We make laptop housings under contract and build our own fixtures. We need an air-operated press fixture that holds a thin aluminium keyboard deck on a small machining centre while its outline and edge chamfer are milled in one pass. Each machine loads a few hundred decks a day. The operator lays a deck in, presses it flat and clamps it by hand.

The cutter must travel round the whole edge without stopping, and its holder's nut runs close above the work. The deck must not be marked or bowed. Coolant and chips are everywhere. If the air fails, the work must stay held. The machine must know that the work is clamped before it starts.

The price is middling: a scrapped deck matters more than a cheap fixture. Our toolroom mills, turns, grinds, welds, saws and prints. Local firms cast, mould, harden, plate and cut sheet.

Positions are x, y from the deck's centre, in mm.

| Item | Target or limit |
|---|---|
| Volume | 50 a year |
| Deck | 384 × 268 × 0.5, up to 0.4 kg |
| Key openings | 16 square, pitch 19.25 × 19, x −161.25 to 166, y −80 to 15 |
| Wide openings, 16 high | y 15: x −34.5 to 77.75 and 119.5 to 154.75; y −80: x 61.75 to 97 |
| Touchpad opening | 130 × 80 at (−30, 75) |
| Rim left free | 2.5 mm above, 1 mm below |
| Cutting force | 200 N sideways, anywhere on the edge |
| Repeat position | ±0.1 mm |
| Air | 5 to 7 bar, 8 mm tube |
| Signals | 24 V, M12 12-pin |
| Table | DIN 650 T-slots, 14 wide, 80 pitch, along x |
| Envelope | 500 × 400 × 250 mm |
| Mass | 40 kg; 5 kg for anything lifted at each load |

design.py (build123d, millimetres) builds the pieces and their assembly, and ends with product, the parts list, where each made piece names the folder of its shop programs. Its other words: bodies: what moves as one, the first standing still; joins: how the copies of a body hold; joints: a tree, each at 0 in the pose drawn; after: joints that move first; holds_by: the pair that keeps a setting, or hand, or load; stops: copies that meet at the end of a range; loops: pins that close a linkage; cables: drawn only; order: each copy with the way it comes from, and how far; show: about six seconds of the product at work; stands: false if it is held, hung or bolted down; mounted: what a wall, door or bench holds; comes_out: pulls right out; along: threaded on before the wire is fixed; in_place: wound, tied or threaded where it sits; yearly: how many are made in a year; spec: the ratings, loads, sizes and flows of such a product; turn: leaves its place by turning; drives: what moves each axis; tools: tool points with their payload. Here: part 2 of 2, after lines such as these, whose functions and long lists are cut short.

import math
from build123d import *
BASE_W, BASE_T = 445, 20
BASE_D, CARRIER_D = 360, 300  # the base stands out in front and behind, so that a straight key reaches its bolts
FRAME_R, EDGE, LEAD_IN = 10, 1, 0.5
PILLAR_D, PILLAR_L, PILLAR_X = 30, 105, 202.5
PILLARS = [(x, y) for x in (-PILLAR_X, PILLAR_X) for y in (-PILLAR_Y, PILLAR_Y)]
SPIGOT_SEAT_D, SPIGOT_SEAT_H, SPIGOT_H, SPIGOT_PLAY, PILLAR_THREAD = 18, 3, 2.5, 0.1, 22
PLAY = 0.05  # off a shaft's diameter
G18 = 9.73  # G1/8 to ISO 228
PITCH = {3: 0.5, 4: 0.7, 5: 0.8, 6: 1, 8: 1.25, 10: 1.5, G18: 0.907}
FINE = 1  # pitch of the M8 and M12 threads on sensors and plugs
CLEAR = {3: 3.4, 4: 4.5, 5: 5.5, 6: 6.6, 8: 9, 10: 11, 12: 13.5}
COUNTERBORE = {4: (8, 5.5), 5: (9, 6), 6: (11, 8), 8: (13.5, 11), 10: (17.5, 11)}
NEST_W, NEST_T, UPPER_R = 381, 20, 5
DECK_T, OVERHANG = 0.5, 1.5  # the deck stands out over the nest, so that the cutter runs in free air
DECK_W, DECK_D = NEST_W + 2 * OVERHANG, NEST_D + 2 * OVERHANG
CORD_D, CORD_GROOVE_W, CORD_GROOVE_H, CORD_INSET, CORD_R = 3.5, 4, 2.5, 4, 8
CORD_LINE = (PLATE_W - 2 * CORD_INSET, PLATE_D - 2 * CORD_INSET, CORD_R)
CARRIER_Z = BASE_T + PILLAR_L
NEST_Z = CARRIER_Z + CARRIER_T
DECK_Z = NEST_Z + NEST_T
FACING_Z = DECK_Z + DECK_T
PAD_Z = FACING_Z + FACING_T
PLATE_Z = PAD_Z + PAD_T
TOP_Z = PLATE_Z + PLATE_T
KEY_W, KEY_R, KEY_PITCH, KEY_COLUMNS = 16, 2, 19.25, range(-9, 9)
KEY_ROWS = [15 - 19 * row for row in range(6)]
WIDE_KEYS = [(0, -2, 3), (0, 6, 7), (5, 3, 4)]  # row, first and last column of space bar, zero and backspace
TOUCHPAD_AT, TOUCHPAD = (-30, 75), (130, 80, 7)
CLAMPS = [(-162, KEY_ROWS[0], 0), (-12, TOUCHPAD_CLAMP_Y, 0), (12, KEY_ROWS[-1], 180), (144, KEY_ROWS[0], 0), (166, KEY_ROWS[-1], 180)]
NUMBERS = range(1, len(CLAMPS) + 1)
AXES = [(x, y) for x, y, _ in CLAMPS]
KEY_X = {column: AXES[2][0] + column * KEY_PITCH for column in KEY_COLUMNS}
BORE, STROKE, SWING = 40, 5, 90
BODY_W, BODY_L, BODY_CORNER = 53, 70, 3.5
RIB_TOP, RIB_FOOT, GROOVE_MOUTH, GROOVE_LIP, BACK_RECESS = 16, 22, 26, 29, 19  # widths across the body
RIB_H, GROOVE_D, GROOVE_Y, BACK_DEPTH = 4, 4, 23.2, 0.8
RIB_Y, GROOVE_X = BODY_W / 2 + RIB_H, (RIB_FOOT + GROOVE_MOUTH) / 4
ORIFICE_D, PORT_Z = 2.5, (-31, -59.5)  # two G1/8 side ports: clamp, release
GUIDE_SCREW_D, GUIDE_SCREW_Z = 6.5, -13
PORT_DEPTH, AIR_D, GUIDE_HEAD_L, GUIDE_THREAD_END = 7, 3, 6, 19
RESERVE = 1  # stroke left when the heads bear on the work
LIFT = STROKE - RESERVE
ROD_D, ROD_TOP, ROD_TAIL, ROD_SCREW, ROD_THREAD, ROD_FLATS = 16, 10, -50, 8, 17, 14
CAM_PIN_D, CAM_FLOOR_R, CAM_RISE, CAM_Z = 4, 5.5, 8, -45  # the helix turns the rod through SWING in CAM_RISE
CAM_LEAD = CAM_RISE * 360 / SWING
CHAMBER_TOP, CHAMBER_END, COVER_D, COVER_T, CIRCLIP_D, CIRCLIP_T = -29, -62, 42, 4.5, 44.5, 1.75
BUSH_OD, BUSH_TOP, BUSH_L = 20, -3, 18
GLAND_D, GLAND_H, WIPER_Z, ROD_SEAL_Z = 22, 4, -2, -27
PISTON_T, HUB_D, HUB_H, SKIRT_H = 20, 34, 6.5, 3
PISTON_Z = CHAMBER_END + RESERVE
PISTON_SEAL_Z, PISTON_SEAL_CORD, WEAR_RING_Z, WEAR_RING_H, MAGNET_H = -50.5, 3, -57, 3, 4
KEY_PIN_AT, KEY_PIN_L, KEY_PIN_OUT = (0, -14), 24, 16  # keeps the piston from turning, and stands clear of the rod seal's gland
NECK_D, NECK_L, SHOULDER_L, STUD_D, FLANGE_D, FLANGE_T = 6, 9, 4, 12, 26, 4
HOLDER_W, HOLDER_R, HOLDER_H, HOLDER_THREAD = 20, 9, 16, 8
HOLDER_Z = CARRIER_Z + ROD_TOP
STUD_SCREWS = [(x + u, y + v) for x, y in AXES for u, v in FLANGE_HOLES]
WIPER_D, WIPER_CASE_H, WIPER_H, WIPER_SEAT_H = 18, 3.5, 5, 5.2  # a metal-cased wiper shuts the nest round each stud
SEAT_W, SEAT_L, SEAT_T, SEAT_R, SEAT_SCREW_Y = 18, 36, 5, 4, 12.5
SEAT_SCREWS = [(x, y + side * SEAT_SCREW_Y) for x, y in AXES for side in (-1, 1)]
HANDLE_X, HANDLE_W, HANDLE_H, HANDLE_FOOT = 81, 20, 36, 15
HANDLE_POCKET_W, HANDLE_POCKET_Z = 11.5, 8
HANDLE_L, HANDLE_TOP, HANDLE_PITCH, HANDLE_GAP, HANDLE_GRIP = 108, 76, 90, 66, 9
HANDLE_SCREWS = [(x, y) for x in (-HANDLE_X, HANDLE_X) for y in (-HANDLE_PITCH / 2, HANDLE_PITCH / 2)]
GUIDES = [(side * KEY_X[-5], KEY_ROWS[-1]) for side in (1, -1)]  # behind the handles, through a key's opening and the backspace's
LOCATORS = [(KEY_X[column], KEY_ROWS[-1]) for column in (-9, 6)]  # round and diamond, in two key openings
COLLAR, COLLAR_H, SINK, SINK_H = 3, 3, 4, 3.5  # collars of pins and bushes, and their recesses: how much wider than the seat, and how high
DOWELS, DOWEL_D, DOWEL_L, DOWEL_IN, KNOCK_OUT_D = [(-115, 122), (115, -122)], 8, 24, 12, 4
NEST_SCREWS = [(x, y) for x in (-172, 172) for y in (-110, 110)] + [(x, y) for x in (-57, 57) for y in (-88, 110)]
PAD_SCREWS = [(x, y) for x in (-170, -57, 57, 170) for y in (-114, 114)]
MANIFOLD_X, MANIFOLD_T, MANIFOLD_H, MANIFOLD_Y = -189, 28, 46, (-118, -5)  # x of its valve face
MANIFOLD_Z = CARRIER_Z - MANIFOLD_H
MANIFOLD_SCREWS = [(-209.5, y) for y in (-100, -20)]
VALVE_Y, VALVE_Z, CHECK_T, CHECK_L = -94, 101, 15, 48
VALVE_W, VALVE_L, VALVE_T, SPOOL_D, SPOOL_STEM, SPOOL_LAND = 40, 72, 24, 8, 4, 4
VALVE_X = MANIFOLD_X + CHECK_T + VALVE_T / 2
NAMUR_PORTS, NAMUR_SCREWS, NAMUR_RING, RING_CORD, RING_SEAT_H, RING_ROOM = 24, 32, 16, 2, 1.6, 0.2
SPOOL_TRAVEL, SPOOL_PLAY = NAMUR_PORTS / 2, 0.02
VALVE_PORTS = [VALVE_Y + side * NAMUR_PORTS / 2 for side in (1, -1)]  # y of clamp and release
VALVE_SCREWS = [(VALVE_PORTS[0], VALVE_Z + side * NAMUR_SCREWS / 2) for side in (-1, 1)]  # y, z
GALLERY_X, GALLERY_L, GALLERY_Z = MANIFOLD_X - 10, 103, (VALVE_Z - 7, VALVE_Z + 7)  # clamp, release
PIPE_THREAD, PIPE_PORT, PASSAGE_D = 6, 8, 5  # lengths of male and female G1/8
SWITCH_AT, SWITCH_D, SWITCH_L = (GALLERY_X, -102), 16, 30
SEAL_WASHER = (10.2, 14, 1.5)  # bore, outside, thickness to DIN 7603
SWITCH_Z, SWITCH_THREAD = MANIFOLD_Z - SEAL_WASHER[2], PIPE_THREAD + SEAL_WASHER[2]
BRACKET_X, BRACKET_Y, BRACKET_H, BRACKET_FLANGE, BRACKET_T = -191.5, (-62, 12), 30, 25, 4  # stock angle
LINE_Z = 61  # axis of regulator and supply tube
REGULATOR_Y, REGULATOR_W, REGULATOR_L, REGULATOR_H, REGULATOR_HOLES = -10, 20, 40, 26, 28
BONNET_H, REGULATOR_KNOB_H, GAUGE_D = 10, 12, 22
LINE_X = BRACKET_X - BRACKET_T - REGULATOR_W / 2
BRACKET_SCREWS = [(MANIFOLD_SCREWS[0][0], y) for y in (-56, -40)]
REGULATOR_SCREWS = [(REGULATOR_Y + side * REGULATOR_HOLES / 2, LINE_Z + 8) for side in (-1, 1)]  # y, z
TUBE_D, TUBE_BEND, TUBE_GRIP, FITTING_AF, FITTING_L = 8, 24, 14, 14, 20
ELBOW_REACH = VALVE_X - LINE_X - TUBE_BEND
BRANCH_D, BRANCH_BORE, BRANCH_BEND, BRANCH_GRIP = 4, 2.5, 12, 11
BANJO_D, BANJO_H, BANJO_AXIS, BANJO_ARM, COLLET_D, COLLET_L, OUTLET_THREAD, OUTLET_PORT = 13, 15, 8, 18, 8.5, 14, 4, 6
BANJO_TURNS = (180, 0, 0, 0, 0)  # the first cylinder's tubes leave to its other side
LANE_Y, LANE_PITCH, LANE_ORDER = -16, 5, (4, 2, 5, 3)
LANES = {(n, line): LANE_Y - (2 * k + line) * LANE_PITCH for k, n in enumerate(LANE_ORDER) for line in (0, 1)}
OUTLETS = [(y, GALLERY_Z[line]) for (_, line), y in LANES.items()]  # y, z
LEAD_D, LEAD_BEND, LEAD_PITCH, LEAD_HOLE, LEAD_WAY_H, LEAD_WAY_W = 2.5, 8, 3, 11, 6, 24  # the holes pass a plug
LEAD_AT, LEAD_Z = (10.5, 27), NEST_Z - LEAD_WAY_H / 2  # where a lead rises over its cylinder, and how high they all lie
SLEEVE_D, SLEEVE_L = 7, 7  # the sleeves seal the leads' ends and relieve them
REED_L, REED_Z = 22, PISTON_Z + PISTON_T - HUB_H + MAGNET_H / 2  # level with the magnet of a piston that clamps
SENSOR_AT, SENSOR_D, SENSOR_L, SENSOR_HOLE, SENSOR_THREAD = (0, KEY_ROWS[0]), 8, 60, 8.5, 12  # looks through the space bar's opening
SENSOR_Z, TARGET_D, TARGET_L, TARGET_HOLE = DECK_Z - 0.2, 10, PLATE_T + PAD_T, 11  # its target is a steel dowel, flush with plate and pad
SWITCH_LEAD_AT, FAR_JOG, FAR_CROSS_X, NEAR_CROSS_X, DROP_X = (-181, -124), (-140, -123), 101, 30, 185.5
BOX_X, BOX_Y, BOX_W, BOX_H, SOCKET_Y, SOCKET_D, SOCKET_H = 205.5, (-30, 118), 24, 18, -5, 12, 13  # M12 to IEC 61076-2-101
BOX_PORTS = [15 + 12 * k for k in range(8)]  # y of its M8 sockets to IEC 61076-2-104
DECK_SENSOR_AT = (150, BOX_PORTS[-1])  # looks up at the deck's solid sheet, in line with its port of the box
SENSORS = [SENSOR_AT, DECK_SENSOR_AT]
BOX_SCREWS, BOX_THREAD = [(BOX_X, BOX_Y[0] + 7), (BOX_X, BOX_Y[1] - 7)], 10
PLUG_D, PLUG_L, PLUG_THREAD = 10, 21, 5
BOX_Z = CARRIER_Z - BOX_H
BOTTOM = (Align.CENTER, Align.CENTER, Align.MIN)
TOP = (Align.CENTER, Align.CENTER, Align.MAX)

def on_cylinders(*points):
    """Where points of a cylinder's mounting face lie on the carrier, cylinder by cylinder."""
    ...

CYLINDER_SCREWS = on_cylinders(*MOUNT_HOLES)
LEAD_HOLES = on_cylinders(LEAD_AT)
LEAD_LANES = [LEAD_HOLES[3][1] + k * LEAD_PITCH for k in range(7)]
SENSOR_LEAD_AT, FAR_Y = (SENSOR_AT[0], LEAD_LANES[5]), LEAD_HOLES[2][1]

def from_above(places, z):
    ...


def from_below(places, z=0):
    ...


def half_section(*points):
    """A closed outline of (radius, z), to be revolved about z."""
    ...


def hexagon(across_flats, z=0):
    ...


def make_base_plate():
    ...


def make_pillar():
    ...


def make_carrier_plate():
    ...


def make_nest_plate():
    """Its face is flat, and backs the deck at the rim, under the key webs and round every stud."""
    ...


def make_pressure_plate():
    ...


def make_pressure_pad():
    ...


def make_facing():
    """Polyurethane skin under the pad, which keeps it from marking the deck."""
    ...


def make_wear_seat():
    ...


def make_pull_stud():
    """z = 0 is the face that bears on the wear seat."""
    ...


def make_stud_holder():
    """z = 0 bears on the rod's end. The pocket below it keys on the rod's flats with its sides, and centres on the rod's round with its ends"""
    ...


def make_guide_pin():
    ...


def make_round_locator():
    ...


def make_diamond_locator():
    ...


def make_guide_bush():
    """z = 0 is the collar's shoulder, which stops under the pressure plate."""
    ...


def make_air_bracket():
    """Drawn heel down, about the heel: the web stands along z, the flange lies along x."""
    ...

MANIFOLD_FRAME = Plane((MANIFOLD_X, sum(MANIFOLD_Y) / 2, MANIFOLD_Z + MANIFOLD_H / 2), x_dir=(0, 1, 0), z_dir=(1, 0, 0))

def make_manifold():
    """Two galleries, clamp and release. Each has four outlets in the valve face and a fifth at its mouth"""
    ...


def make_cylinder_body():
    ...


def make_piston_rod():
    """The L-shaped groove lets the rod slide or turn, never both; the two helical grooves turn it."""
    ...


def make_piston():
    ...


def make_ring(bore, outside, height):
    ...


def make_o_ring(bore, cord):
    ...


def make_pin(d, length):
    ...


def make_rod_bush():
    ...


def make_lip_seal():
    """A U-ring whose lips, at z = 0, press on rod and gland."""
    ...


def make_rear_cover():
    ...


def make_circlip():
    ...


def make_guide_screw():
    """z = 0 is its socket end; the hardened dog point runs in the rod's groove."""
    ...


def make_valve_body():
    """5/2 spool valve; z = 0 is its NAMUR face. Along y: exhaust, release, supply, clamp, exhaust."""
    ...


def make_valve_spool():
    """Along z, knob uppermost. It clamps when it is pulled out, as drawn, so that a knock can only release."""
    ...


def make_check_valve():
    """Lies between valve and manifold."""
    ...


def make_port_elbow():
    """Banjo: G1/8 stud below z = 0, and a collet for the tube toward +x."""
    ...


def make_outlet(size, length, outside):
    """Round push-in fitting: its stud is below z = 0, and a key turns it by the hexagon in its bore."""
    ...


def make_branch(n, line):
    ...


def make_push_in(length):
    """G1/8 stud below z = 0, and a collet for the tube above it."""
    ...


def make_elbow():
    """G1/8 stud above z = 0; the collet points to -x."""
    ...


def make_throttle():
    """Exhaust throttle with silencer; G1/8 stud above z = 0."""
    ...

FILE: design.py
def make_regulator():
    """Air runs along y, the gauge looks to -x, and the knob hangs down."""
    with BuildPart() as regulator:
        Box(REGULATOR_W, REGULATOR_L, REGULATOR_H)
        fillet(regulator.edges().filter_by(Axis.Y), 2)
        with Locations((0, 0, -REGULATOR_H / 2)):
            Cylinder(REGULATOR_W / 2 - 2.5, BONNET_H, align=TOP)
        with BuildSketch(Plane.XY.offset(-REGULATOR_H / 2 - BONNET_H)):
            Circle(REGULATOR_W / 2 - 1)
            with PolarLocations(REGULATOR_W / 2, 10):
                Circle(1.8, mode=Mode.SUBTRACT)
        extrude(amount=-REGULATOR_KNOB_H)
        with Locations(Location((-REGULATOR_W / 2, 0, 0), (0, -90, 0))):
            Cylinder(GAUGE_D / 2, 1.5, align=BOTTOM)
            Cylinder(GAUGE_D / 2 - 1.5, 1.5, align=BOTTOM, mode=Mode.SUBTRACT)
            Box(8, 1, 1, align=(Align.MIN, Align.CENTER, Align.MIN))
        with Locations(*[Location((0, way * REGULATOR_L / 2, 0), (-way * 90, 0, 0)) for way in (-1, 1)]):
            CounterBoreHole(PASSAGE_D / 2, G18 / 2, PIPE_PORT, REGULATOR_L / 2 + 1)
        with Locations(*[Location((REGULATOR_W / 2, y - REGULATOR_Y, z - LINE_Z), (0, 90, 0)) for y, z in REGULATOR_SCREWS]):
            Hole(4 / 2, 10)  # M4
    return regulator.part


def make_air_tube():
    start, corner, end = (VALVE_X - ELBOW_REACH + TUBE_GRIP, VALVE_Y), (LINE_X, VALVE_Y), (LINE_X, REGULATOR_Y - REGULATOR_L / 2 - FITTING_L + TUBE_GRIP)
    with BuildPart() as tube:
        with BuildLine() as way:
            FilletPolyline(start, corner, end, radius=TUBE_BEND)
        with BuildSketch(Plane((*start, 0), z_dir=(1, 0, 0))):
            Circle(TUBE_D / 2)
            Circle(PASSAGE_D / 2, mode=Mode.SUBTRACT)
        sweep(path=way.wire())
    return tube.part


def cable_sleeve(z):
    with Locations(Location((0, 0, z), (180, 0, 0))):
        Cone(SLEEVE_D / 2, LEAD_D / 2 + LEAD_IN, SLEEVE_L, align=BOTTOM)


def make_pressure_switch():
    with BuildPart() as switch:
        Cylinder(G18 / 2, SWITCH_THREAD, align=BOTTOM)
        extrude(hexagon(FITTING_AF), 8, dir=(0, 0, -1))
        with Locations((0, 0, -8)):
            Cylinder(SWITCH_D / 2, SWITCH_L - 8, align=TOP)
        chamfer(switch.edges().group_by(Axis.Z)[0], EDGE)
        cable_sleeve(-SWITCH_L)
        with from_above([(0, 0)], SWITCH_THREAD):
            Hole(AIR_D / 2, SWITCH_THREAD + 4)
    return switch.part


def make_cylinder_switch():
    """Slides into a groove beside the port rib; the grub screw in its fin clamps it there."""
    with BuildPart() as switch:
        Cylinder(GROOVE_D / 2, REED_L)
        Box((GROOVE_MOUTH - RIB_FOOT) / 2, GROOVE_D / 2 + LEAD_IN, REED_L, align=(Align.CENTER, Align.MIN, Align.CENTER))
    return switch.part


def make_inductive_sensor():
    """z = 0 is its sensing face."""
    with BuildPart() as sensor:
        Cylinder(SENSOR_D / 2, SENSOR_L, align=TOP)
        chamfer(sensor.edges().group_by(Axis.Z)[-1], LEAD_IN)
        cable_sleeve(-SENSOR_L)
    return sensor.part


def make_sensor_box():
    """z = 0 is the face with the sockets, which look down."""
    with BuildPart() as box:
        with BuildSketch():
            with Locations((0, sum(BOX_Y) / 2)):
                RectangleRounded(BOX_W, BOX_Y[1] - BOX_Y[0], 3)
        extrude(amount=BOX_H)
        with from_below([(0, y) for _, y in BOX_SCREWS]):
            Hole(CLEAR[4] / 2, BOX_H)
        with from_below([(0, y) for y in BOX_PORTS]):
            Hole(SENSOR_D / 2, PLUG_THREAD + 2)
        with Locations((0, SOCKET_Y)):
            Cylinder(SOCKET_D / 2, SOCKET_H, align=TOP)
        with from_below([(0, SOCKET_Y)], -SOCKET_H):
            Hole(4.2, 9)
        with Locations((0, SOCKET_Y, 9 - SOCKET_H)):
            with PolarLocations(2.7, 9, 20):
                Cylinder(0.3, 6, align=TOP)
            with PolarLocations(1, 3):
                Cylinder(0.3, 6, align=TOP)
            with Locations((4, 0)):
                Box(1.4, 1.4, 8, align=TOP)  # key
    return box.part


def make_sensor_plug():
    with BuildPart() as plug:
        Cylinder(SENSOR_D / 2, PLUG_THREAD, align=BOTTOM)
        Cylinder(PLUG_D / 2, 8, align=TOP)
        Cylinder(PLUG_D / 2 - LEAD_IN, PLUG_L, align=TOP)
        cable_sleeve(-PLUG_L)
    return plug.part


# ================================================================ Other bought parts, and the work

def make_stud_wiper():
    """z = 0 is the foot of its case; the lip, uppermost, presses on the stud."""
    stud = STUD_D / 2
    with BuildPart() as wiper:
        revolve(half_section((stud + 0.5, 0), (WIPER_D / 2, 0), (WIPER_D / 2, WIPER_CASE_H), (stud + 1.5, WIPER_CASE_H),
                             (stud + 0.3, WIPER_H), (stud - 0.2, WIPER_H - 0.3), (stud + 0.5, WIPER_CASE_H - 1)), Axis.Z)
    return wiper.part


def make_rim_cord():
    with BuildSketch() as line:
        RectangleRounded(*CORD_LINE)
    loop = line.wire()
    with BuildPart() as cord:
        with BuildSketch(Plane(loop @ 0, x_dir=(0, 0, 1), z_dir=loop % 0)):
            Circle(CORD_D / 2)
        sweep(path=loop)
    return cord.part


def make_handle():
    with BuildPart() as handle:
        with BuildSketch(Plane.YZ) as bridge:
            Polygon((HANDLE_L / 2, 0), (HANDLE_L / 2, HANDLE_FOOT), (HANDLE_TOP / 2, HANDLE_H), (-HANDLE_TOP / 2, HANDLE_H),
                    (-HANDLE_L / 2, HANDLE_FOOT), (-HANDLE_L / 2, 0), align=None)
            RectangleRounded(HANDLE_GAP, 2 * (HANDLE_H - HANDLE_GRIP), HANDLE_GRIP, mode=Mode.SUBTRACT)
        extrude(amount=HANDLE_W / 2, both=True)
        fillet(handle.edges().filter_by(Plane.YZ).filter_by(lambda e: e.center().Z > 0), EDGE)
        with Locations(*[(0, way * (HANDLE_PITCH - HANDLE_POCKET_W + HANDLE_W) / 2, HANDLE_POCKET_Z) for way in (-1, 1)]):
            Box(HANDLE_POCKET_W, HANDLE_W, HANDLE_H, align=BOTTOM, mode=Mode.SUBTRACT)
        with from_below([(0, -HANDLE_PITCH / 2), (0, HANDLE_PITCH / 2)]):
            Hole(6 / 2, HANDLE_POCKET_Z)  # M6 brass inserts
    return handle.part


def make_cap_screw(d, length):
    head, key = {3: (5.5, 2.5), 4: (7, 3), 5: (8.5, 4), 6: (10, 5), 8: (13, 6), 10: (16, 8)}[d]  # ISO 4762
    with BuildPart() as screw:
        Cylinder(head / 2, d, align=BOTTOM)
        Cylinder(d / 2, length, align=TOP)
        chamfer(screw.edges().group_by(Axis.Z)[-1], d / 10)
        chamfer(screw.edges().group_by(Axis.Z)[0], min(0.12 * d, 0.6))
        extrude(hexagon(key, d), 0.55 * d, dir=(0, 0, -1), mode=Mode.SUBTRACT)
    return screw.part


def make_button_screw(length):
    with BuildPart() as screw:  # ISO 7380 M4
        Cylinder(3.8, 2.2, align=BOTTOM)
        fillet(screw.edges().group_by(Axis.Z)[-1], 1.9)
        Cylinder(2, length, align=TOP)
        extrude(hexagon(2.5, 2.2), 1.3, dir=(0, 0, -1), mode=Mode.SUBTRACT)
    return screw.part


def make_nut(d, across_flats, height):
    with BuildPart() as nut:
        extrude(hexagon(across_flats), height, dir=(0, 0, 1))
        flat = across_flats / 2
        revolve(half_section((d / 2, 0), (flat, 0), (flat + 1.3, 1), (flat + 1.3, height - 1), (flat, height), (d / 2, height)), Axis.Z, mode=Mode.INTERSECT)
    return nut.part


def make_deck():
    """The work, with the openings for its keys and touchpad"""
    with BuildPart() as deck:
        with BuildSketch():
            RectangleRounded(DECK_W, DECK_D, UPPER_R)
            with Locations(*[(x, y) for x in KEY_X.values() for y in KEY_ROWS]):
                RectangleRounded(KEY_W, KEY_W, KEY_R, mode=Mode.SUBTRACT)
            for row, first, last in WIDE_KEYS:
                with Locations(((KEY_X[first] + KEY_X[last]) / 2, KEY_ROWS[row])):
                    RectangleRounded(KEY_X[last] - KEY_X[first] + KEY_W, KEY_W, KEY_R, mode=Mode.SUBTRACT)
            with Locations(TOUCHPAD_AT):
                RectangleRounded(*TOUCHPAD, mode=Mode.SUBTRACT)
        extrude(amount=DECK_T)
    return deck.part


# ================================================================ Assembly

if __name__ == "__main__":
    pillar, stud, seat, guide_pin, guide_bush = make_pillar(), make_pull_stud(), make_wear_seat(), make_guide_pin(), make_guide_bush()
    body, rod, piston, rod_bush, lip_seal = make_cylinder_body(), make_piston_rod(), make_piston(), make_rod_bush(), make_lip_seal()
    cover, circlip, guide_screw = make_rear_cover(), make_circlip(), make_guide_screw()
    key_pin, cam_pin = make_pin(CAM_PIN_D, KEY_PIN_L), make_pin(CAM_PIN_D, HUB_D / 2 - CAM_FLOOR_R - 0.5)
    piston_seal, cover_seal = make_o_ring(BORE - 1.85 * PISTON_SEAL_CORD, PISTON_SEAL_CORD), make_o_ring(COVER_D - 3.6, 2)
    wear_ring, magnet = make_ring(BORE - 3, BORE - PLAY, WEAR_RING_H), make_ring(HUB_D, BORE - 1, MAGNET_H)
    holder, wiper, handle, dowel = make_stud_holder(), make_stud_wiper(), make_handle(), make_pin(DOWEL_D, DOWEL_L)
    valve_ring, throttle, push_in, banjo = make_o_ring(NAMUR_RING, RING_CORD), make_throttle(), make_push_in(FITTING_L), make_port_elbow()
    outlet, end_outlet = make_outlet(5, OUTLET_THREAD, COLLET_D), make_outlet(G18, PIPE_THREAD, BANJO_D)
    reed, plug = make_cylinder_switch(), make_sensor_plug()
    sensor, sensor_nut = make_inductive_sensor(), make_nut(SENSOR_D, 13, 4)
    m10x25, m8x20, m6x25, m6x16 = make_cap_screw(10, 25), make_cap_screw(8, 20), make_cap_screw(6, 25), make_cap_screw(6, 16)
    m5x75, m5x50, m5x30, m5x12 = make_cap_screw(5, 75), make_cap_screw(5, 50), make_cap_screw(5, 30), make_cap_screw(5, 12)
    m4x25, m4x10, m3x10, button = make_cap_screw(4, 25), make_cap_screw(4, 10), make_cap_screw(3, 10), make_button_screw(10)

    flip, to_rib, to_left, to_right = Rot(X=180), Rot(X=-90), Rot(Y=-90), Rot(Y=90)
    cylinders = [Location((x, y, CARRIER_Z), (0, 0, turn)) for x, y, turn in CLAMPS]
    valve_faces, valve_foot = (MANIFOLD_X, MANIFOLD_X + CHECK_T), VALVE_Z - VALVE_W / 2

    assembly = Compound(children=[
        Location() * make_base_plate(),  # Base plate-1
        *[Pos(x, y, BASE_T) * pillar for x, y in PILLARS],  # Pillar
        *[Pos(x, y, COUNTERBORE[10][1]) * flip * m10x25 for x, y in PILLARS],  # Pillar screw
        *[Pos(x, y, NEST_Z - COUNTERBORE[10][1]) * m10x25 for x, y in PILLARS],  # Pillar screw
        Pos(Z=CARRIER_Z) * make_carrier_plate(),  # Carrier plate-1
        *[at * body for at in cylinders],  # Cylinder body
        *[at * Pos(Z=BUSH_TOP) * rod_bush for at in cylinders],  # Rod bush
        *[at * Pos(Z=WIPER_Z + GLAND_H) * flip * lip_seal for at in cylinders],  # Rod wiper
        *[at * Pos(Z=ROD_SEAL_Z) * lip_seal for at in cylinders],  # Rod seal
        *[at * Pos(0, RIB_Y, GUIDE_SCREW_Z) * to_rib * guide_screw for at in cylinders],  # Guide screw
        *[at * Pos(*KEY_PIN_AT, CHAMBER_TOP - KEY_PIN_OUT) * key_pin for at in cylinders],  # Piston key pin
        *[at * Pos(Z=CHAMBER_END) * cover for at in cylinders],  # Rear cover
        *[at * Pos(Z=CHAMBER_END - COVER_T / 2) * cover_seal for at in cylinders],  # Cover seal
        *[at * Pos(Z=CHAMBER_END - COVER_T - CIRCLIP_T) * circlip for at in cylinders],  # Circlip
        *[at * piston for at in cylinders],  # Piston
        *[at * Pos(Z=PISTON_SEAL_Z) * piston_seal for at in cylinders],  # Piston seal
        *[at * Pos(Z=WEAR_RING_Z) * wear_ring for at in cylinders],  # Wear ring
        *[at * Pos(Z=PISTON_Z + PISTON_T - HUB_H) * magnet for at in cylinders],  # Piston magnet
        *[at * Rot(Z=turn) * Pos(HUB_D / 2 - 0.2, 0, CAM_Z) * to_left * cam_pin for at in cylinders for turn in (0, 180)],  # Cam pin
        *[at * rod for at in cylinders],  # Piston rod
        *[Pos(x, y, CARRIER_Z - BODY_L + COUNTERBORE[5][1]) * flip * m5x75 for x, y in CYLINDER_SCREWS],  # Cylinder screw
        *[Pos(x, y, HOLDER_Z) * holder for x, y in AXES],  # Stud holder
        *[Pos(x, y, HOLDER_Z + HOLDER_H - COUNTERBORE[8][1]) * m8x20 for x, y in AXES],  # Holder screw
        *[Pos(x, y, TOP_Z) * stud for x, y in AXES],  # Pull stud
        *[Pos(x, y, HOLDER_Z + HOLDER_H + FLANGE_T) * m3x10 for x, y in STUD_SCREWS],  # Stud screw
        *[Pos(x, y, NEST_Z - DOWEL_IN) * dowel for x, y in DOWELS],  # Nest dowel
        Pos(Z=NEST_Z) * make_nest_plate(),  # Nest plate-1
        *[Pos(x, y, DECK_Z - COUNTERBORE[6][1]) * m6x25 for x, y in NEST_SCREWS],  # Nest screw
        *[Pos(x, y, DECK_Z - WIPER_SEAT_H) * wiper for x, y in AXES],  # Stud wiper
        Pos(*LOCATORS[0], NEST_Z + SINK_H) * make_round_locator(),  # Round locator-1
        Pos(*LOCATORS[1], NEST_Z + SINK_H) * make_diamond_locator(),  # Diamond locator-1
        *[Pos(x, y, NEST_Z + SINK_H) * guide_pin for x, y in GUIDES],  # Guide pin
        Pos(Z=DECK_Z) * make_deck(),  # Keyboard deck-1
        Pos(Z=FACING_Z) * make_facing(),  # Facing-1
        Pos(Z=(FACING_Z + PAD_Z + CORD_GROOVE_H) / 2) * make_rim_cord(),  # Rim cord-1
        Pos(Z=PAD_Z) * make_pressure_pad(),  # Pressure pad-1
        Pos(Z=PLATE_Z) * make_pressure_plate(),  # Pressure plate-1
        *[Pos(x, y, PLATE_Z) * guide_bush for x, y in GUIDES],  # Guide bush
        *[Pos(x, y, TOP_Z - SEAT_T) * seat for x, y in AXES],  # Wear seat
        *[Pos(x, y, PAD_Z + COUNTERBORE[4][1]) * flip * m4x10 for x, y in SEAT_SCREWS + PAD_SCREWS],  # Pad screw
        Pos(*SENSOR_AT, PAD_Z) * make_pin(TARGET_D, TARGET_L),  # Target pin-1
        *[Pos(x, 0, TOP_Z) * handle for x in (-HANDLE_X, HANDLE_X)],  # Handle
        *[Pos(x, y, PLATE_Z) * flip * m6x16 for x, y in HANDLE_SCREWS],  # Handle screw
        MANIFOLD_FRAME.location * make_manifold(),  # Manifold-1
        *[Pos(x, y, NEST_Z - COUNTERBORE[5][1]) * m5x30 for x, y in MANIFOLD_SCREWS],  # Manifold screw
        Pos(valve_faces[0], VALVE_Y, VALVE_Z) * to_left * make_check_valve(),  # Check valve-1
        Pos(valve_faces[1], VALVE_Y, VALVE_Z) * to_left * make_valve_body(),  # Valve body-1
        Pos(VALVE_X, VALVE_Y, VALVE_Z) * Rot(X=90) * make_valve_spool(),  # Valve spool-1
        *[Pos(x + RING_SEAT_H / 2, y, VALVE_Z) * to_left * valve_ring for x in valve_faces for y in VALVE_PORTS],  # Valve O-ring
        *[Pos(VALVE_X + VALVE_T / 2, y, z) * to_right * m5x50 for y, z in VALVE_SCREWS],  # Valve screw
        *[Pos(VALVE_X, VALVE_Y + side * NAMUR_PORTS, valve_foot) * throttle for side in (-1, 1)],  # Exhaust throttle
        Pos(VALVE_X, VALVE_Y, valve_foot) * make_elbow(),  # Push-in elbow-1
        Pos(Z=LINE_Z) * make_air_tube(),  # Air tube-1
        Pos(BRACKET_X, 0, MANIFOLD_Z) * Rot(Y=180) * make_air_bracket(),  # Air bracket-1
        *[Pos(x, y, MANIFOLD_Z - BRACKET_T) * flip * m5x12 for x, y in BRACKET_SCREWS],  # Bracket screw
        Pos(LINE_X, REGULATOR_Y, LINE_Z) * make_regulator(),  # Regulator-1
        *[Pos(BRACKET_X, y, z) * to_right * button for y, z in REGULATOR_SCREWS],  # Regulator screw
        *[Pos(LINE_X, REGULATOR_Y + side * REGULATOR_L / 2, LINE_Z) * Rot(X=-side * 90) * push_in for side in (-1, 1)],  # Push-in fitting
        *[Pos(MANIFOLD_X, y, z) * to_right * outlet for y, z in OUTLETS],  # Outlet fitting
        *[Pos(GALLERY_X, MANIFOLD_Y[1], z) * to_rib * end_outlet for z in GALLERY_Z],  # End fitting
        *[at * Pos(0, RIB_Y, z) * to_rib * Rot(Z=turn) * banjo for at, turn in zip(cylinders, BANJO_TURNS) for z in PORT_Z],  # Port elbow
        Location() * make_branch(1, 0),  # Clamp tube A-1
        Location() * make_branch(1, 1),  # Release tube A-1
        Location() * make_branch(2, 0),  # Clamp tube B-1
        Location() * make_branch(2, 1),  # Release tube B-1
        Location() * make_branch(3, 0),  # Clamp tube C-1
        Location() * make_branch(3, 1),  # Release tube C-1
        Location() * make_branch(4, 0),  # Clamp tube D-1
        Location() * make_branch(4, 1),  # Release tube D-1
        Location() * make_branch(5, 0),  # Clamp tube E-1
        Location() * make_branch(5, 1),  # Release tube E-1
        Pos(*SWITCH_AT, SWITCH_Z) * make_ring(*SEAL_WASHER),  # Sealing washer-1
        Pos(*SWITCH_AT, SWITCH_Z) * make_pressure_switch(),  # Pressure switch-1
        *[at * Pos(GROOVE_X, GROOVE_Y, REED_Z) * reed for at in cylinders],  # Cylinder switch
        *[Pos(x, y, SENSOR_Z) * sensor for x, y in SENSORS],  # Inductive sensor
        *[Pos(x, y, CARRIER_Z) * flip * sensor_nut for x, y in SENSORS],  # Sensor nut
        Pos(BOX_X, 0, BOX_Z) * make_sensor_box(),  # Sensor box-1
        *[Pos(x, y, BOX_Z) * flip * m4x25 for x, y in BOX_SCREWS],  # Box screw
        *[Pos(BOX_X, y, BOX_Z) * plug for y in BOX_PORTS],  # Sensor plug
    ])


def copies(name, count, first=1):
    return [f"{name}-{k}" for k in range(first, first + count)]


def made(folder, material, finish):
    return {"folder": folder, "material": material, "finish": finish}


def bought(name, material, finish, **more):
    return {"bought": name, "material": material, "finish": finish, **more}


def thread(male, d, start, end, pitch=None):
    return {"male": male, "d": d, "pitch": pitch or PITCH[d], "from": list(start), "to": list(end)}


def put(names, way=None, travel=40):
    return {"put": names, "from": way, "travel": travel} if way else {"put": names}


def cylinder_fixed(n):
    return [f"{part}-{n}" for part in ("Cylinder body", "Rod bush", "Rod wiper", "Rod seal", "Guide screw", "Piston key pin", "Rear cover", "Cover seal", "Circlip")]


def cylinder_piston(n):
    return [f"{part}-{n}" for part in ("Piston", "Piston seal", "Wear ring", "Piston magnet")] + copies("Cam pin", 2, 2 * n - 1)


def all_clamps(motion, value):
    return {f"clamp {n}.{motion}": value for n in NUMBERS}


def bent_lead(*corners):
    """A sensor's lead, from end to end and bent at the corners between."""
    points = [Vector(p) for p in corners]
    ways = [(b - a).normalized() for a, b in zip(points, points[1:])]
    through = [(points[0], ways[0])]
    for corner, before, after in zip(points[1:], ways, ways[1:]):
        run = LEAD_BEND * math.tan(math.radians(before.get_angle(after)) / 2)
        through += [(corner - before * run, before), (corner + after * run, after)]
    through.append((points[-1], ways[-1]))
    return {"d": LEAD_D, "finish": "black rubber", "through": [["frame", [round(v, 2) for v in at], [round(v, 3) for v in way]] for at, way in through]}


def lead(port, *corners):
    """A sensor's lead: along its corners to the window, down behind the pillars, and up into the plug at its port of the box."""
    lane, y, tip, x = LEAD_LANES[port], BOX_PORTS[port], BOX_Z - PLUG_L - SLEEVE_L, BOX_X - 2 * LEAD_BEND - LEAD_IN
    return bent_lead(*corners, (DROP_X, lane, LEAD_Z), (DROP_X, lane, CARRIER_Z - LEAD_BEND), (x, y, tip + LEAD_BEND),
                     (x, y, tip - 2 * LEAD_BEND), (BOX_X, y, tip - 2 * LEAD_BEND), (BOX_X, y, tip))


def cylinder_lead(n, port, *places):
    """Up the switch's groove, through the carrier, and along the places in its top."""
    groove = on_cylinders((GROOVE_X, GROOVE_Y))[n - 1]
    return lead(port, (*groove, CARRIER_Z + REED_Z + REED_L / 2), (*groove, CARRIER_Z + 2), *[(x, y, LEAD_Z) for x, y in (LEAD_HOLES[n - 1], *places)])


def switch_lead(port):
    tip, beside, y = SWITCH_Z - SWITCH_L - SLEEVE_L, (SWITCH_AT[0] + 10, SWITCH_AT[1] - 17), FAR_Y - LEAD_PITCH
    places = (SWITCH_LEAD_AT, (FAR_JOG[0], SWITCH_LEAD_AT[1]), (FAR_JOG[1] - LEAD_PITCH, y), (FAR_CROSS_X, y), (FAR_CROSS_X, LEAD_LANES[port]))
    return lead(port, (*SWITCH_AT, tip), (*SWITCH_AT, tip - LEAD_BEND - 2), (*beside, tip - LEAD_BEND - 2), (*beside, LINE_Z - LEAD_BEND),
                (*SWITCH_LEAD_AT, MANIFOLD_Z), *[(x, y, LEAD_Z) for x, y in places])


def sensor_lead(port):
    tip = SENSOR_Z - SENSOR_L - SLEEVE_L
    return lead(port, (*SENSOR_AT, tip), (*SENSOR_AT, tip - LEAD_BEND - 2), (*SENSOR_LEAD_AT, tip - LEAD_BEND - 2), (*SENSOR_LEAD_AT, LEAD_Z))


def deck_sensor_lead():
    """Straight across under the carrier, and up into the plug at the box's last port."""
    start, end, y = SENSOR_Z - SENSOR_L - SLEEVE_L, BOX_Z - PLUG_L - SLEEVE_L, BOX_PORTS[-1]
    low = end - 2 * LEAD_BEND
    return bent_lead((*DECK_SENSOR_AT, start), (*DECK_SENSOR_AT, low), (BOX_X, y, low), (BOX_X, y, end))


def branch_ends(n, line):
    """The two fittings that a branch tube is pushed into."""
    return [f"Outlet fitting-{list(LANES).index((n, line)) + 1}" if n in LANE_ORDER else f"End fitting-{line + 1}", f"Port elbow-{2 * n - 1 + line}"]


UP, DOWN, LEFT, RIGHT, FRONT, REAR = [0, 0, 1], [0, 0, -1], [-1, 0, 0], [1, 0, 0], [0, -1, 0], [0, 1, 0]
ALUMINIUM = "aluminium 6061-T6"
CYLINDER = "plane-rotary clamp cylinder, bore 40, stroke 5, 90 deg, double acting, 10 bar, G1/8 side ports"
VALVE = "5/2 push-pull hand valve with detent, NAMUR face, G1/8, 10 bar"
BRANCHES = {f"{name} tube {letter}": (n, line) for n, letter in zip(NUMBERS, "ABCDE") for line, name in enumerate(("Clamp", "Release"))}
BAR, MOST_BAR, CUTTING_FORCE = 6, 7, 200
INLET = [LINE_X, REGULATOR_Y + REGULATOR_L / 2 + FITTING_L - 3, LINE_Z]
PULL = round(BAR / 10 * math.pi / 4 * (BORE ** 2 - ROD_D ** 2))  # 633 N a clamp, before the seals' friction
MOST_PULL = round(PULL * MOST_BAR / BAR)
OPEN = {**all_clamps("slide", LIFT), **all_clamps("turn", SWING)}
PLATE_LIFT, DECK_LIFT = 110, 50
PIPE_UP, PIPE_DOWN = thread(True, G18, (0, 0, 0), (0, 0, PIPE_THREAD)), thread(True, G18, (0, 0, 0), (0, 0, -PIPE_THREAD))
PLATE_PARTS = ["Pressure plate-1", "Pressure pad-1", "Facing-1", "Rim cord-1", "Target pin-1", *copies("Guide bush", 2), *copies("Wear seat", 5), *copies("Pad screw", 18),
               *copies("Handle", 2), *copies("Handle screw", 4)]

product = {
    "name": "Pneumatic milling fixture for a laptop keyboard deck",
    "yearly": 50,
    "pieces": {
        "Base plate": made("base_plate", ALUMINIUM, "#f6f6ea anodised aluminium"),

        "Pillar": {**made("pillar", "steel C45", "#dfd394 zinc steel"),
                   "threads": [thread(False, 10, (0, 0, -SPIGOT_H), (0, 0, PILLAR_THREAD - SPIGOT_H)),
                               thread(False, 10, (0, 0, PILLAR_L + SPIGOT_H), (0, 0, PILLAR_L + SPIGOT_H - PILLAR_THREAD))]},
        "Carrier plate": made("carrier_plate", ALUMINIUM, "#f0e9fb anodised aluminium"),
        "Nest plate": made("nest_plate", ALUMINIUM, "#fdf1f1 anodised aluminium"),
        "Pressure plate": made("pressure_plate", ALUMINIUM, "#c3dcb2 anodised aluminium"),
        "Pressure pad": made("pressure_pad", "phenolic laminate", "#16ee16 plastic"),
        "Facing": made("facing", "rubber", "#12c812 rubber"),  # polyurethane, 90 Shore A
        "Wear seat": made("wear_seat", "case-hardening steel 16MnCr5", "blackened steel"),
        "Pull stud": made("pull_stud", "alloy steel 42CrMo4", "#c8f8a0 zinc steel"),
        "Stud holder": made("stud_holder", "steel C45", "zinc steel"),
        "Guide pin": made("guide_pin", "tool steel O1", "blackened steel"),
        "Guide bush": made("guide_bush", "tool steel O1", "blackened steel"),
        "Round locator": made("round_locator", "tool steel O1", "blackened steel"),
        "Diamond locator": made("diamond_locator", "tool steel O1", "blackened steel"),
        "Air bracket": made("air_bracket", ALUMINIUM, "anodised aluminium"),
        "Manifold": made("manifold", ALUMINIUM, "anodised aluminium"),
        "Cylinder body": bought(CYLINDER, "aluminium 6063-T6", "#fbfb96 anodised aluminium", grams=330,
                                threads=[*[thread(False, G18, (0, RIB_Y, z), (0, RIB_Y - PORT_DEPTH, z)) for z in PORT_Z],
                                         thread(False, 5, (0, RIB_Y - GUIDE_HEAD_L, GUIDE_SCREW_Z), (0, RIB_Y - GUIDE_THREAD_END - 1, GUIDE_SCREW_Z))]),
        "Rod bush": bought(CYLINDER, "phosphor bronze", "bronze", grams=17),
        "Rod wiper": bought(CYLINDER, "TPU", "#1f8f6a rubber", grams=1),
        "Rod seal": bought(CYLINDER, "TPU", "#1f8f6a rubber", grams=1),
        "Guide screw": bought(CYLINDER, "bearing steel 100Cr6", "#fbfb96 zinc steel", grams=4, threads=[thread(True, 5, (0, 0, -GUIDE_HEAD_L), (0, 0, -GUIDE_THREAD_END))]),
        "Piston key pin": bought(CYLINDER, "bearing steel 100Cr6", "steel", grams=2),
        "Rear cover": bought(CYLINDER, ALUMINIUM, "aluminium", grams=15),
        "Cover seal": bought(CYLINDER, "rubber NBR", "black rubber", grams=0.5),
        "Circlip": bought(CYLINDER, "spring steel", "blackened steel", grams=6),
        "Piston": bought(CYLINDER, ALUMINIUM, "aluminium", grams=44),
        "Piston seal": bought(CYLINDER, "rubber NBR", "black rubber", grams=1),
        "Wear ring": bought(CYLINDER, "PTFE", "#8a6a48 plastic", grams=1),
        "Piston magnet": bought(CYLINDER, "bonded ferrite", "dark grey plastic", grams=4),
        "Cam pin": bought(CYLINDER, "bearing steel 100Cr6", "steel", grams=1),
        "Piston rod": bought(CYLINDER, "hardened shaft steel", "chrome", grams=82, threads=[thread(False, ROD_SCREW, (0, 0, ROD_TOP), (0, 0, ROD_TOP - ROD_THREAD))]),
        "Valve body": bought(VALVE, ALUMINIUM, "aluminium", grams=160,
                             threads=[thread(False, G18, (-VALVE_W / 2, y, -VALVE_T / 2), (PIPE_PORT - VALVE_W / 2, y, -VALVE_T / 2)) for y in (-NAMUR_PORTS, 0, NAMUR_PORTS)]),
        "Valve spool": bought(VALVE, "stainless steel 420", "#c0281e plastic", grams=22),
        "Exhaust throttle": bought("exhaust throttle with silencer, G1/8", "brass C360", "brass", grams=16, threads=[PIPE_UP]),
        "Push-in elbow": bought("swivel push-in elbow with sealing face, G1/8 to 8 mm tube", "brass C360", "#2a5fb0 plastic", grams=14, threads=[PIPE_UP]),
        "Push-in fitting": bought("push-in fitting with sealing face, G1/8 to 8 mm tube", "brass C360", "nickel", grams=13, threads=[PIPE_DOWN]),
        "Check valve": bought("pilot-operated check valve, NAMUR sandwich plate, soft-seated poppet, vent button, 10 bar", ALUMINIUM, "aluminium", grams=70),
        "Outlet fitting": bought("push-in fitting with sealing face and hexagon socket, M5 to 4 mm tube", "brass C360", "nickel", grams=4,
                                 threads=[thread(True, 5, (0, 0, 0), (0, 0, -OUTLET_THREAD))]),
        "End fitting": bought("push-in fitting with sealing face and hexagon socket, G1/8 to 4 mm tube", "brass C360", "nickel", grams=12, threads=[PIPE_DOWN]),
        "Port elbow": bought("swivel push-in banjo with sealing face and hexagon socket, G1/8 to 4 mm tube", "brass C360", "#f2ee96 brass", grams=15, threads=[PIPE_DOWN]),
        **{name: bought("polyurethane tube 4 x 2.5, 10 bar", "TPU", "#f4f2c8 plastic", tube=BRANCH_D) for name in BRANCHES},
        "Air tube": bought("polyurethane tube 8 x 5, 10 bar", "TPU", "#3d8fe0 plastic", grams=3, tube=TUBE_D),
        "Regulator": bought("relieving pressure regulator with built-in gauge, G1/8, 0.5 to 8.5 bar", "aluminium A380", "light grey paint", grams=85,
                            threads=[*[thread(False, G18, (0, way * REGULATOR_L / 2, 0), (0, way * (REGULATOR_L / 2 - PIPE_PORT), 0)) for way in (-1, 1)],
                                     *[thread(False, 4, (REGULATOR_W / 2, y - REGULATOR_Y, z - LINE_Z), (0, y - REGULATOR_Y, z - LINE_Z)) for y, z in REGULATOR_SCREWS]]),
        "Pressure switch": bought("pressure switch with moulded 3-core lead, IP67, G1/8, closes at 4 bar, 24 V 0.5 A", "brass C360", "black plastic", grams=36,
                                  threads=[thread(True, G18, (0, 0, 0), (0, 0, SWITCH_THREAD))]),
        "Sealing washer": bought("sealing washer DIN 7603 A 10 x 14", "aluminium 1050-H14", "aluminium", grams=0.3),
        "Cylinder switch": bought("magnetic cylinder switch for a 4 mm round slot, with clamping screw and moulded 3-core lead, IP67, 24 V 0.1 A", "PA6-GF30", "black plastic", grams=2),
        "Inductive sensor": bought("inductive proximity sensor M8 x 1 x 60, flush, 2 mm, with moulded 3-core lead, IP67, 24 V 0.1 A", "stainless steel 303", "steel", grams=16,
                                 threads=[thread(True, SENSOR_D, (0, 0, 0), (0, 0, -SENSOR_L), FINE)]),
        "Sensor box": bought("sensor distribution box, 8 x M8 with lamps, M12 connector with 12 pins, IP67, 24 V 1.5 A", "PBT-GF30", "dark grey plastic", grams=110,
                             threads=[thread(True, SOCKET_D, (0, SOCKET_Y, 0), (0, SOCKET_Y, -SOCKET_H), FINE),
                                      *[thread(False, SENSOR_D, (0, y, 0), (0, y, PLUG_THREAD + 2), FINE) for y in BOX_PORTS]]),
        "Sensor plug": bought("M8 plug, 3 pins, keyed, moulded on its lead, IP67, 24 V 3 A", "brass C360", "black plastic", grams=6,
                              threads=[thread(True, SENSOR_D, (0, 0, 0), (0, 0, PLUG_THREAD), FINE)]),
        "Stud wiper": bought("rod wiper with metal case, 12 x 18 x 3.5/5", "rubber NBR", "black rubber", grams=2),
        "Rim cord": bought("round cord, 3.5 mm, NBR 60, spliced to a ring", "rubber NBR", "black rubber", grams=15),
        "Valve O-ring": {"bought": f"ORING {NAMUR_RING}x{RING_CORD}", "material": "rubber NBR"},
        "Handle": bought("bridge handle, 90 mm centres, M6 brass inserts", "PA6-GF30", "#3a3a37 plastic", grams=40,
                         threads=[thread(False, 6, (0, y, 0), (0, y, HANDLE_POCKET_Z)) for y in (-HANDLE_PITCH / 2, HANDLE_PITCH / 2)]),
        "Pillar screw": {"bought": "ISO4762 M10x25"},
        "Cylinder screw": {"bought": "ISO4762 M5x75"},
        "Nest screw": {"bought": "ISO4762 M6x25"},
        "Pad screw": {"bought": "ISO4762 M4x10"},
        "Handle screw": {"bought": "ISO4762 M6x16"},
        "Holder screw": {"bought": "ISO4762 M8x20"},
        "Stud screw": {"bought": "ISO4762 M3x10"},
        "Manifold screw": {"bought": "ISO4762 M5x30"},
        "Valve screw": {"bought": "ISO4762 M5x50"},
        "Box screw": {"bought": "ISO4762 M4x25"},
        "Bracket screw": {"bought": "ISO4762 M5x12"},
        "Regulator screw": {"bought": "ISO7380 M4x10"},
        "Sensor nut": {"bought": "ISO4035 M8x1"},
        "Nest dowel": {"bought": f"ISO2338 {DOWEL_D}x{DOWEL_L}"},
        "Target pin": {"bought": f"ISO2338 {TARGET_D}x{TARGET_L}"},
        # The deck is no part of the fixture and isn't bought with it: it comes from the operation before
        "Keyboard deck": bought("laptop keyboard deck, the work", "aluminium 5052-H32", "#55555a anodised aluminium", grams=85, prop=True),
    },
    "bodies": {
        "frame": ["Base plate-1"],
        **{f"rod {n}": [f"Piston rod-{n}", f"Stud holder-{n}", f"Holder screw-{n}", f"Pull stud-{n}", *copies("Stud screw", 2, 2 * n - 1)] for n in NUMBERS},
        **{f"piston {n}": cylinder_piston(n) for n in NUMBERS},
        "pressure plate": PLATE_PARTS,
        "deck": ["Keyboard deck-1"],
        "spool": ["Valve spool-1"],
    },
    "joins": [
        *[[pin, "Carrier plate-1", "press"] for pin in copies("Nest dowel", 2)],
        *[[pin, "Nest plate-1", "press"] for pin in ("Round locator-1", "Diamond locator-1", *copies("Guide pin", 2))],
        *[[part, "Pressure plate-1", "press"] for part in ("Target pin-1", *copies("Guide bush", 2))],
        *[[f"Piston key pin-{n}", f"Cylinder body-{n}", "press"] for n in NUMBERS],
        *[[f"Stud wiper-{n}", "Nest plate-1", "press"] for n in NUMBERS],
        *[[f"Cylinder switch-{n}", f"Cylinder body-{n}", "clamp"] for n in NUMBERS],
        *[[f"Inductive sensor-{n}", "Carrier plate-1", "glue"] for n in (1, 2)],  # low-strength threadlocker in the M8 x 1 holes, besides the nuts
        ["Facing-1", "Pressure pad-1", "glue"],
        ["Rim cord-1", "Pressure pad-1", "glue"],
        # The tubes are pushed into toothed collets, which let go when their rings are pressed
        ["Air tube-1", "Push-in elbow-1", "press"],
        ["Air tube-1", "Push-in fitting-1", "press"],
        *[[f"{name}-1", fitting, "press"] for name, branch in BRANCHES.items() for fitting in branch_ends(*branch)],
    ],
    "joints": [
        # Each piston first lifts its rod to the top of the 5 mm clamping stroke; then the guide screw holds the rod back,
        # and the same piston, rising 8 mm further along the helix, turns it.
        # The stroke's lowest millimetre is reserve: the heads meet the seats before it, and run all of it only with the plate off
        *[{"name": f"clamp {n}", "type": "turn-slide", "on": "frame", "moves": f"rod {n}", "at": [x, y, CARRIER_Z + GUIDE_SCREW_Z], "axis": UP,
           "range": {"slide": [-RESERVE, LIFT], "turn": [0, SWING]}, "after": {f"clamp {n}.slide": LIFT}} for n, (x, y) in enumerate(AXES, 1)],
        *[{"name": f"cam {n}", "type": "screw", "on": f"rod {n}", "moves": f"piston {n}", "at": [x, y, CARRIER_Z + CAM_Z], "axis": UP,
           "pitch": -CAM_LEAD, "range": [-SWING, 0], "after": {f"clamp {n}.slide": LIFT}} for n, (x, y) in enumerate(AXES, 1)],
        {"name": "plate", "type": "slide", "on": "frame", "moves": "pressure plate", "at": [*GUIDES[0], PLATE_Z], "axis": UP,
         "range": [0, PLATE_LIFT], "comes_out": True, "holds_by": "hand", "after": OPEN},
        {"name": "load", "type": "slide", "on": "frame", "moves": "deck", "at": [*LOCATORS[0], DECK_Z], "axis": UP,
         "range": [0, DECK_LIFT], "comes_out": True, "holds_by": "hand", "after": {**OPEN, "plate": PLATE_LIFT}},
        {"name": "valve", "type": "slide", "on": "frame", "moves": "spool", "at": [VALVE_X, VALVE_Y, VALVE_Z], "axis": REAR,
         "range": [0, SPOOL_TRAVEL], "holds_by": ["Valve body-1", "Valve spool-1"]},  # by the valve's own detent
    ],
    "stops": [{"joint": "valve", "at": end, "between": ["Valve spool-1", "Valve body-1"]} for end in (0, SPOOL_TRAVEL)],
    # The key pin keeps each piston from turning, so it is the rod that turns
    "loops": [{"between": [f"piston {n}", "frame"], "type": "slot", "along": UP, "at": [x, y, CARRIER_Z + CHAMBER_TOP - KEY_PIN_OUT + 2], "axis": [0, 1, 0]}
              for n, (x, y) in enumerate(on_cylinders(KEY_PIN_AT), 1)],
    "drives": [{"joint": f"clamp {n}.slide", "by": [f"Cylinder body-{n}", f"Piston rod-{n}"], "rated": PULL, "peak": MOST_PULL, "speed": 50} for n in NUMBERS],
    "tools": [{"on": "Nest plate-1", "at": [0, 0, DECK_Z], "payload_kg": 0.4}],
    # Air, 5 to 7 bar: regulator, tube, hand valve, pilot-operated check valve, manifold, and a tube to each side port; both exhausts throttled.
    # With the supply off, the check valve keeps the work clamped and all the rest vents; its button lets the clamp air out for service.
    # Signal, 24 V and 0.1 A from the machine's control, by the box's M12 connector: pin 1 plus, pin 2 minus, and a pin for each of its ports.
    # Ports 1, 2, 4, 5 and 7: the switches of cylinders 4, 5, 3, 1 and 2, on once that head has swung and come down.
    # Port 3: the pressure switch, on from 4 bar in the clamp gallery. Port 6: the seating sensor, on while the plate is within 0.5 mm of its seat.
    # Port 8: the deck sensor, on while a deck lies on the nest; the control must see it go off between decks.
    # The control starts the cycle only with all eight on, and holds the feed when one drops. Its stop button leaves the work clamped.
    "cables": [
        cylinder_lead(4, 0),
        cylinder_lead(5, 1, (FAR_CROSS_X + LEAD_PITCH, FAR_Y), (FAR_CROSS_X + LEAD_PITCH, LEAD_LANES[1])),
        switch_lead(2),
        cylinder_lead(3, 3, (FAR_CROSS_X - LEAD_PITCH, FAR_Y), (FAR_CROSS_X - LEAD_PITCH, LEAD_LANES[3])),
        cylinder_lead(1, 4, (FAR_JOG[1], LEAD_LANES[4])),
        sensor_lead(5),
        cylinder_lead(2, 6, (NEAR_CROSS_X, LEAD_HOLES[1][1]), (NEAR_CROSS_X, LEAD_LANES[6])),
        deck_sensor_lead(),
    ],
    # The M3 to M5 screws, and those of holders and handles, go in with medium threadlocker, which the joins leave out
    "order": [
        put(["Base plate-1"]),
        put(copies("Pillar", 4), UP),
        put(copies("Pillar screw", 4), DOWN),
        {"group": "air set", "steps": [
            put(["Manifold-1"]),
            put(copies("Outlet fitting", 8) + copies("Valve O-ring", 2), RIGHT),
            put(copies("End fitting", 2), REAR),
            put(["Sealing washer-1"], DOWN),
            put(["Pressure switch-1"], DOWN),
            put(["Check valve-1"], RIGHT),
            put(copies("Valve O-ring", 2, 3), RIGHT),
            put(["Valve body-1", "Valve spool-1"], RIGHT),
            put(copies("Valve screw", 2), RIGHT, 60),
            put(copies("Exhaust throttle", 2) + ["Push-in elbow-1"], DOWN),
            put(["Air bracket-1"], DOWN),
            put(copies("Bracket screw", 2), DOWN),
            {"group": "regulator", "steps": [
                put(["Regulator-1"]),
                put(["Push-in fitting-1"], FRONT),
                put(["Push-in fitting-2"], REAR)]},
            put(["@regulator"], LEFT),
            put(copies("Regulator screw", 2), RIGHT),
            {"put": ["Air tube-1"], "in_place": "threaded"}]},  # bent by hand and pushed home at both ends
        # Each holder is gripped by its flat sides while its screw is tightened, so that no torque reaches the cylinder's guide screw
        *[{"group": f"cylinder {n}", "steps": [
            put(cylinder_fixed(n) + cylinder_piston(n) + [f"Piston rod-{n}"]),
            put([f"Stud holder-{n}", f"Cylinder switch-{n}"], UP, 70),
            put([f"Holder screw-{n}"], UP),
            put(copies("Port elbow", 2, 2 * n - 1), FRONT if turn else REAR)]} for n, (_, _, turn) in zip(NUMBERS, CLAMPS)],
        *[{"group": f"sensor {n}", "steps": [
            put([f"Inductive sensor-{n}"]),
            put([f"Sensor nut-{n}"], UP, 60)]} for n in (1, 2)],  # over the sensing end: the plug on the lead is wider than the nut's bore
        {"group": "carrier", "steps": [
            put(["Carrier plate-1"]),
            put(copies("Nest dowel", 2), UP),
            *[put([f"@cylinder {n}"], DOWN) for n in NUMBERS],
            put(copies("Cylinder screw", 20), DOWN, 90),
            put(["@air set"], DOWN),
            put(copies("Manifold screw", 2), UP),
            *[put([f"@sensor {n}"], DOWN, 60) for n in (1, 2)],
            put(["Sensor box-1"], DOWN, 60),
            put(copies("Box screw", 2) + copies("Sensor plug", 8), DOWN),
            {"put": [f"{name}-1" for name in BRANCHES], "in_place": "threaded"}]},
        put(["@carrier"], UP, 120),
        put(copies("Pillar screw", 4, 5), UP),
        put(copies("Pull stud", 5), UP),
        put(copies("Stud screw", 10), UP, 50),
        {"group": "nest", "steps": [
            put(["Nest plate-1"]),
            put(["Round locator-1", "Diamond locator-1", *copies("Guide pin", 2)], DOWN, 60),
            put(copies("Stud wiper", 5), UP)]},
        put(["@nest"], UP, 50),
        put(copies("Nest screw", len(NEST_SCREWS)), UP),
        put(["Keyboard deck-1"], UP),
        {"group": "pressure plate", "steps": [
            put(["Pressure plate-1"]),
            put(copies("Guide bush", 2) + ["Target pin-1"], DOWN),
            put(copies("Wear seat", 5) + copies("Handle", 2), UP),
            put(copies("Handle screw", 4), DOWN),
            put(["Pressure pad-1"], DOWN),
            put(copies("Pad screw", 18), DOWN),
            put(["Facing-1", "Rim cord-1"], DOWN)]},
        put(["@pressure plate"], UP),  # as at every loading: with the clamps open, so that the heads pass its slots
    ],
    "show": [
        {"move": {"valve": SPOOL_TRAVEL}, "seconds": 0.3},
        {"move": all_clamps("slide", LIFT), "seconds": 0.4},
        {"move": all_clamps("turn", SWING), "seconds": 0.6},
        {"move": {"plate": PLATE_LIFT}, "seconds": 1},
        {"move": {"load": DECK_LIFT}, "seconds": 0.6},
        {"move": {"load": 0}, "seconds": 0.6},
        {"move": {"plate": 0}, "seconds": 1},
        {"move": {"valve": 0}, "seconds": 0.3},
        {"move": all_clamps("turn", 0), "seconds": 0.6},
        {"move": all_clamps("slide", 0), "seconds": 0.4},
    ],
    "stands": False, "mounted": ["Base plate-1"],
    "spec": {
        "size": [BASE_W, BASE_D, TOP_Z + HANDLE_H],
        "grams": 33000,
        "volts": 24,
        "mates": [["Base plate-1", "holes 320"], ["Valve body-1", "G1/8"], ["Regulator-1", "G1/8"], ["Sensor box-1", "M12x1"]],
        "loads": [*[{"on": f"Wear seat-{n}", "newtons": MOST_PULL, "way": DOWN} for n in NUMBERS],
                  {"on": "Nest plate-1", "newtons": CUTTING_FORCE, "way": RIGHT, "at": [-NEST_W / 2, 0, DECK_Z]},
                  {"in": "Cylinder body-1", "bar": MOST_BAR}],
        "flows": [{"of": "air", "bar": BAR, "in": INLET, "out": [AXES[3][0] + HUB_D / 2, AXES[3][1], CARRIER_Z + CHAMBER_TOP - STROKE],
                   "open": {"valve": 0}, "shut": {"valve": SPOOL_TRAVEL}, "bore": ORIFICE_D},
                  {"of": "air", "bar": BAR, "in": INLET, "out": [AXES[2][0] + (BORE + HUB_D) / 4, AXES[2][1], CARRIER_Z + PORT_Z[1] - 0.5],
                   "open": {"valve": SPOOL_TRAVEL}, "shut": {"valve": 0}, "bore": ORIFICE_D}],
    },
}
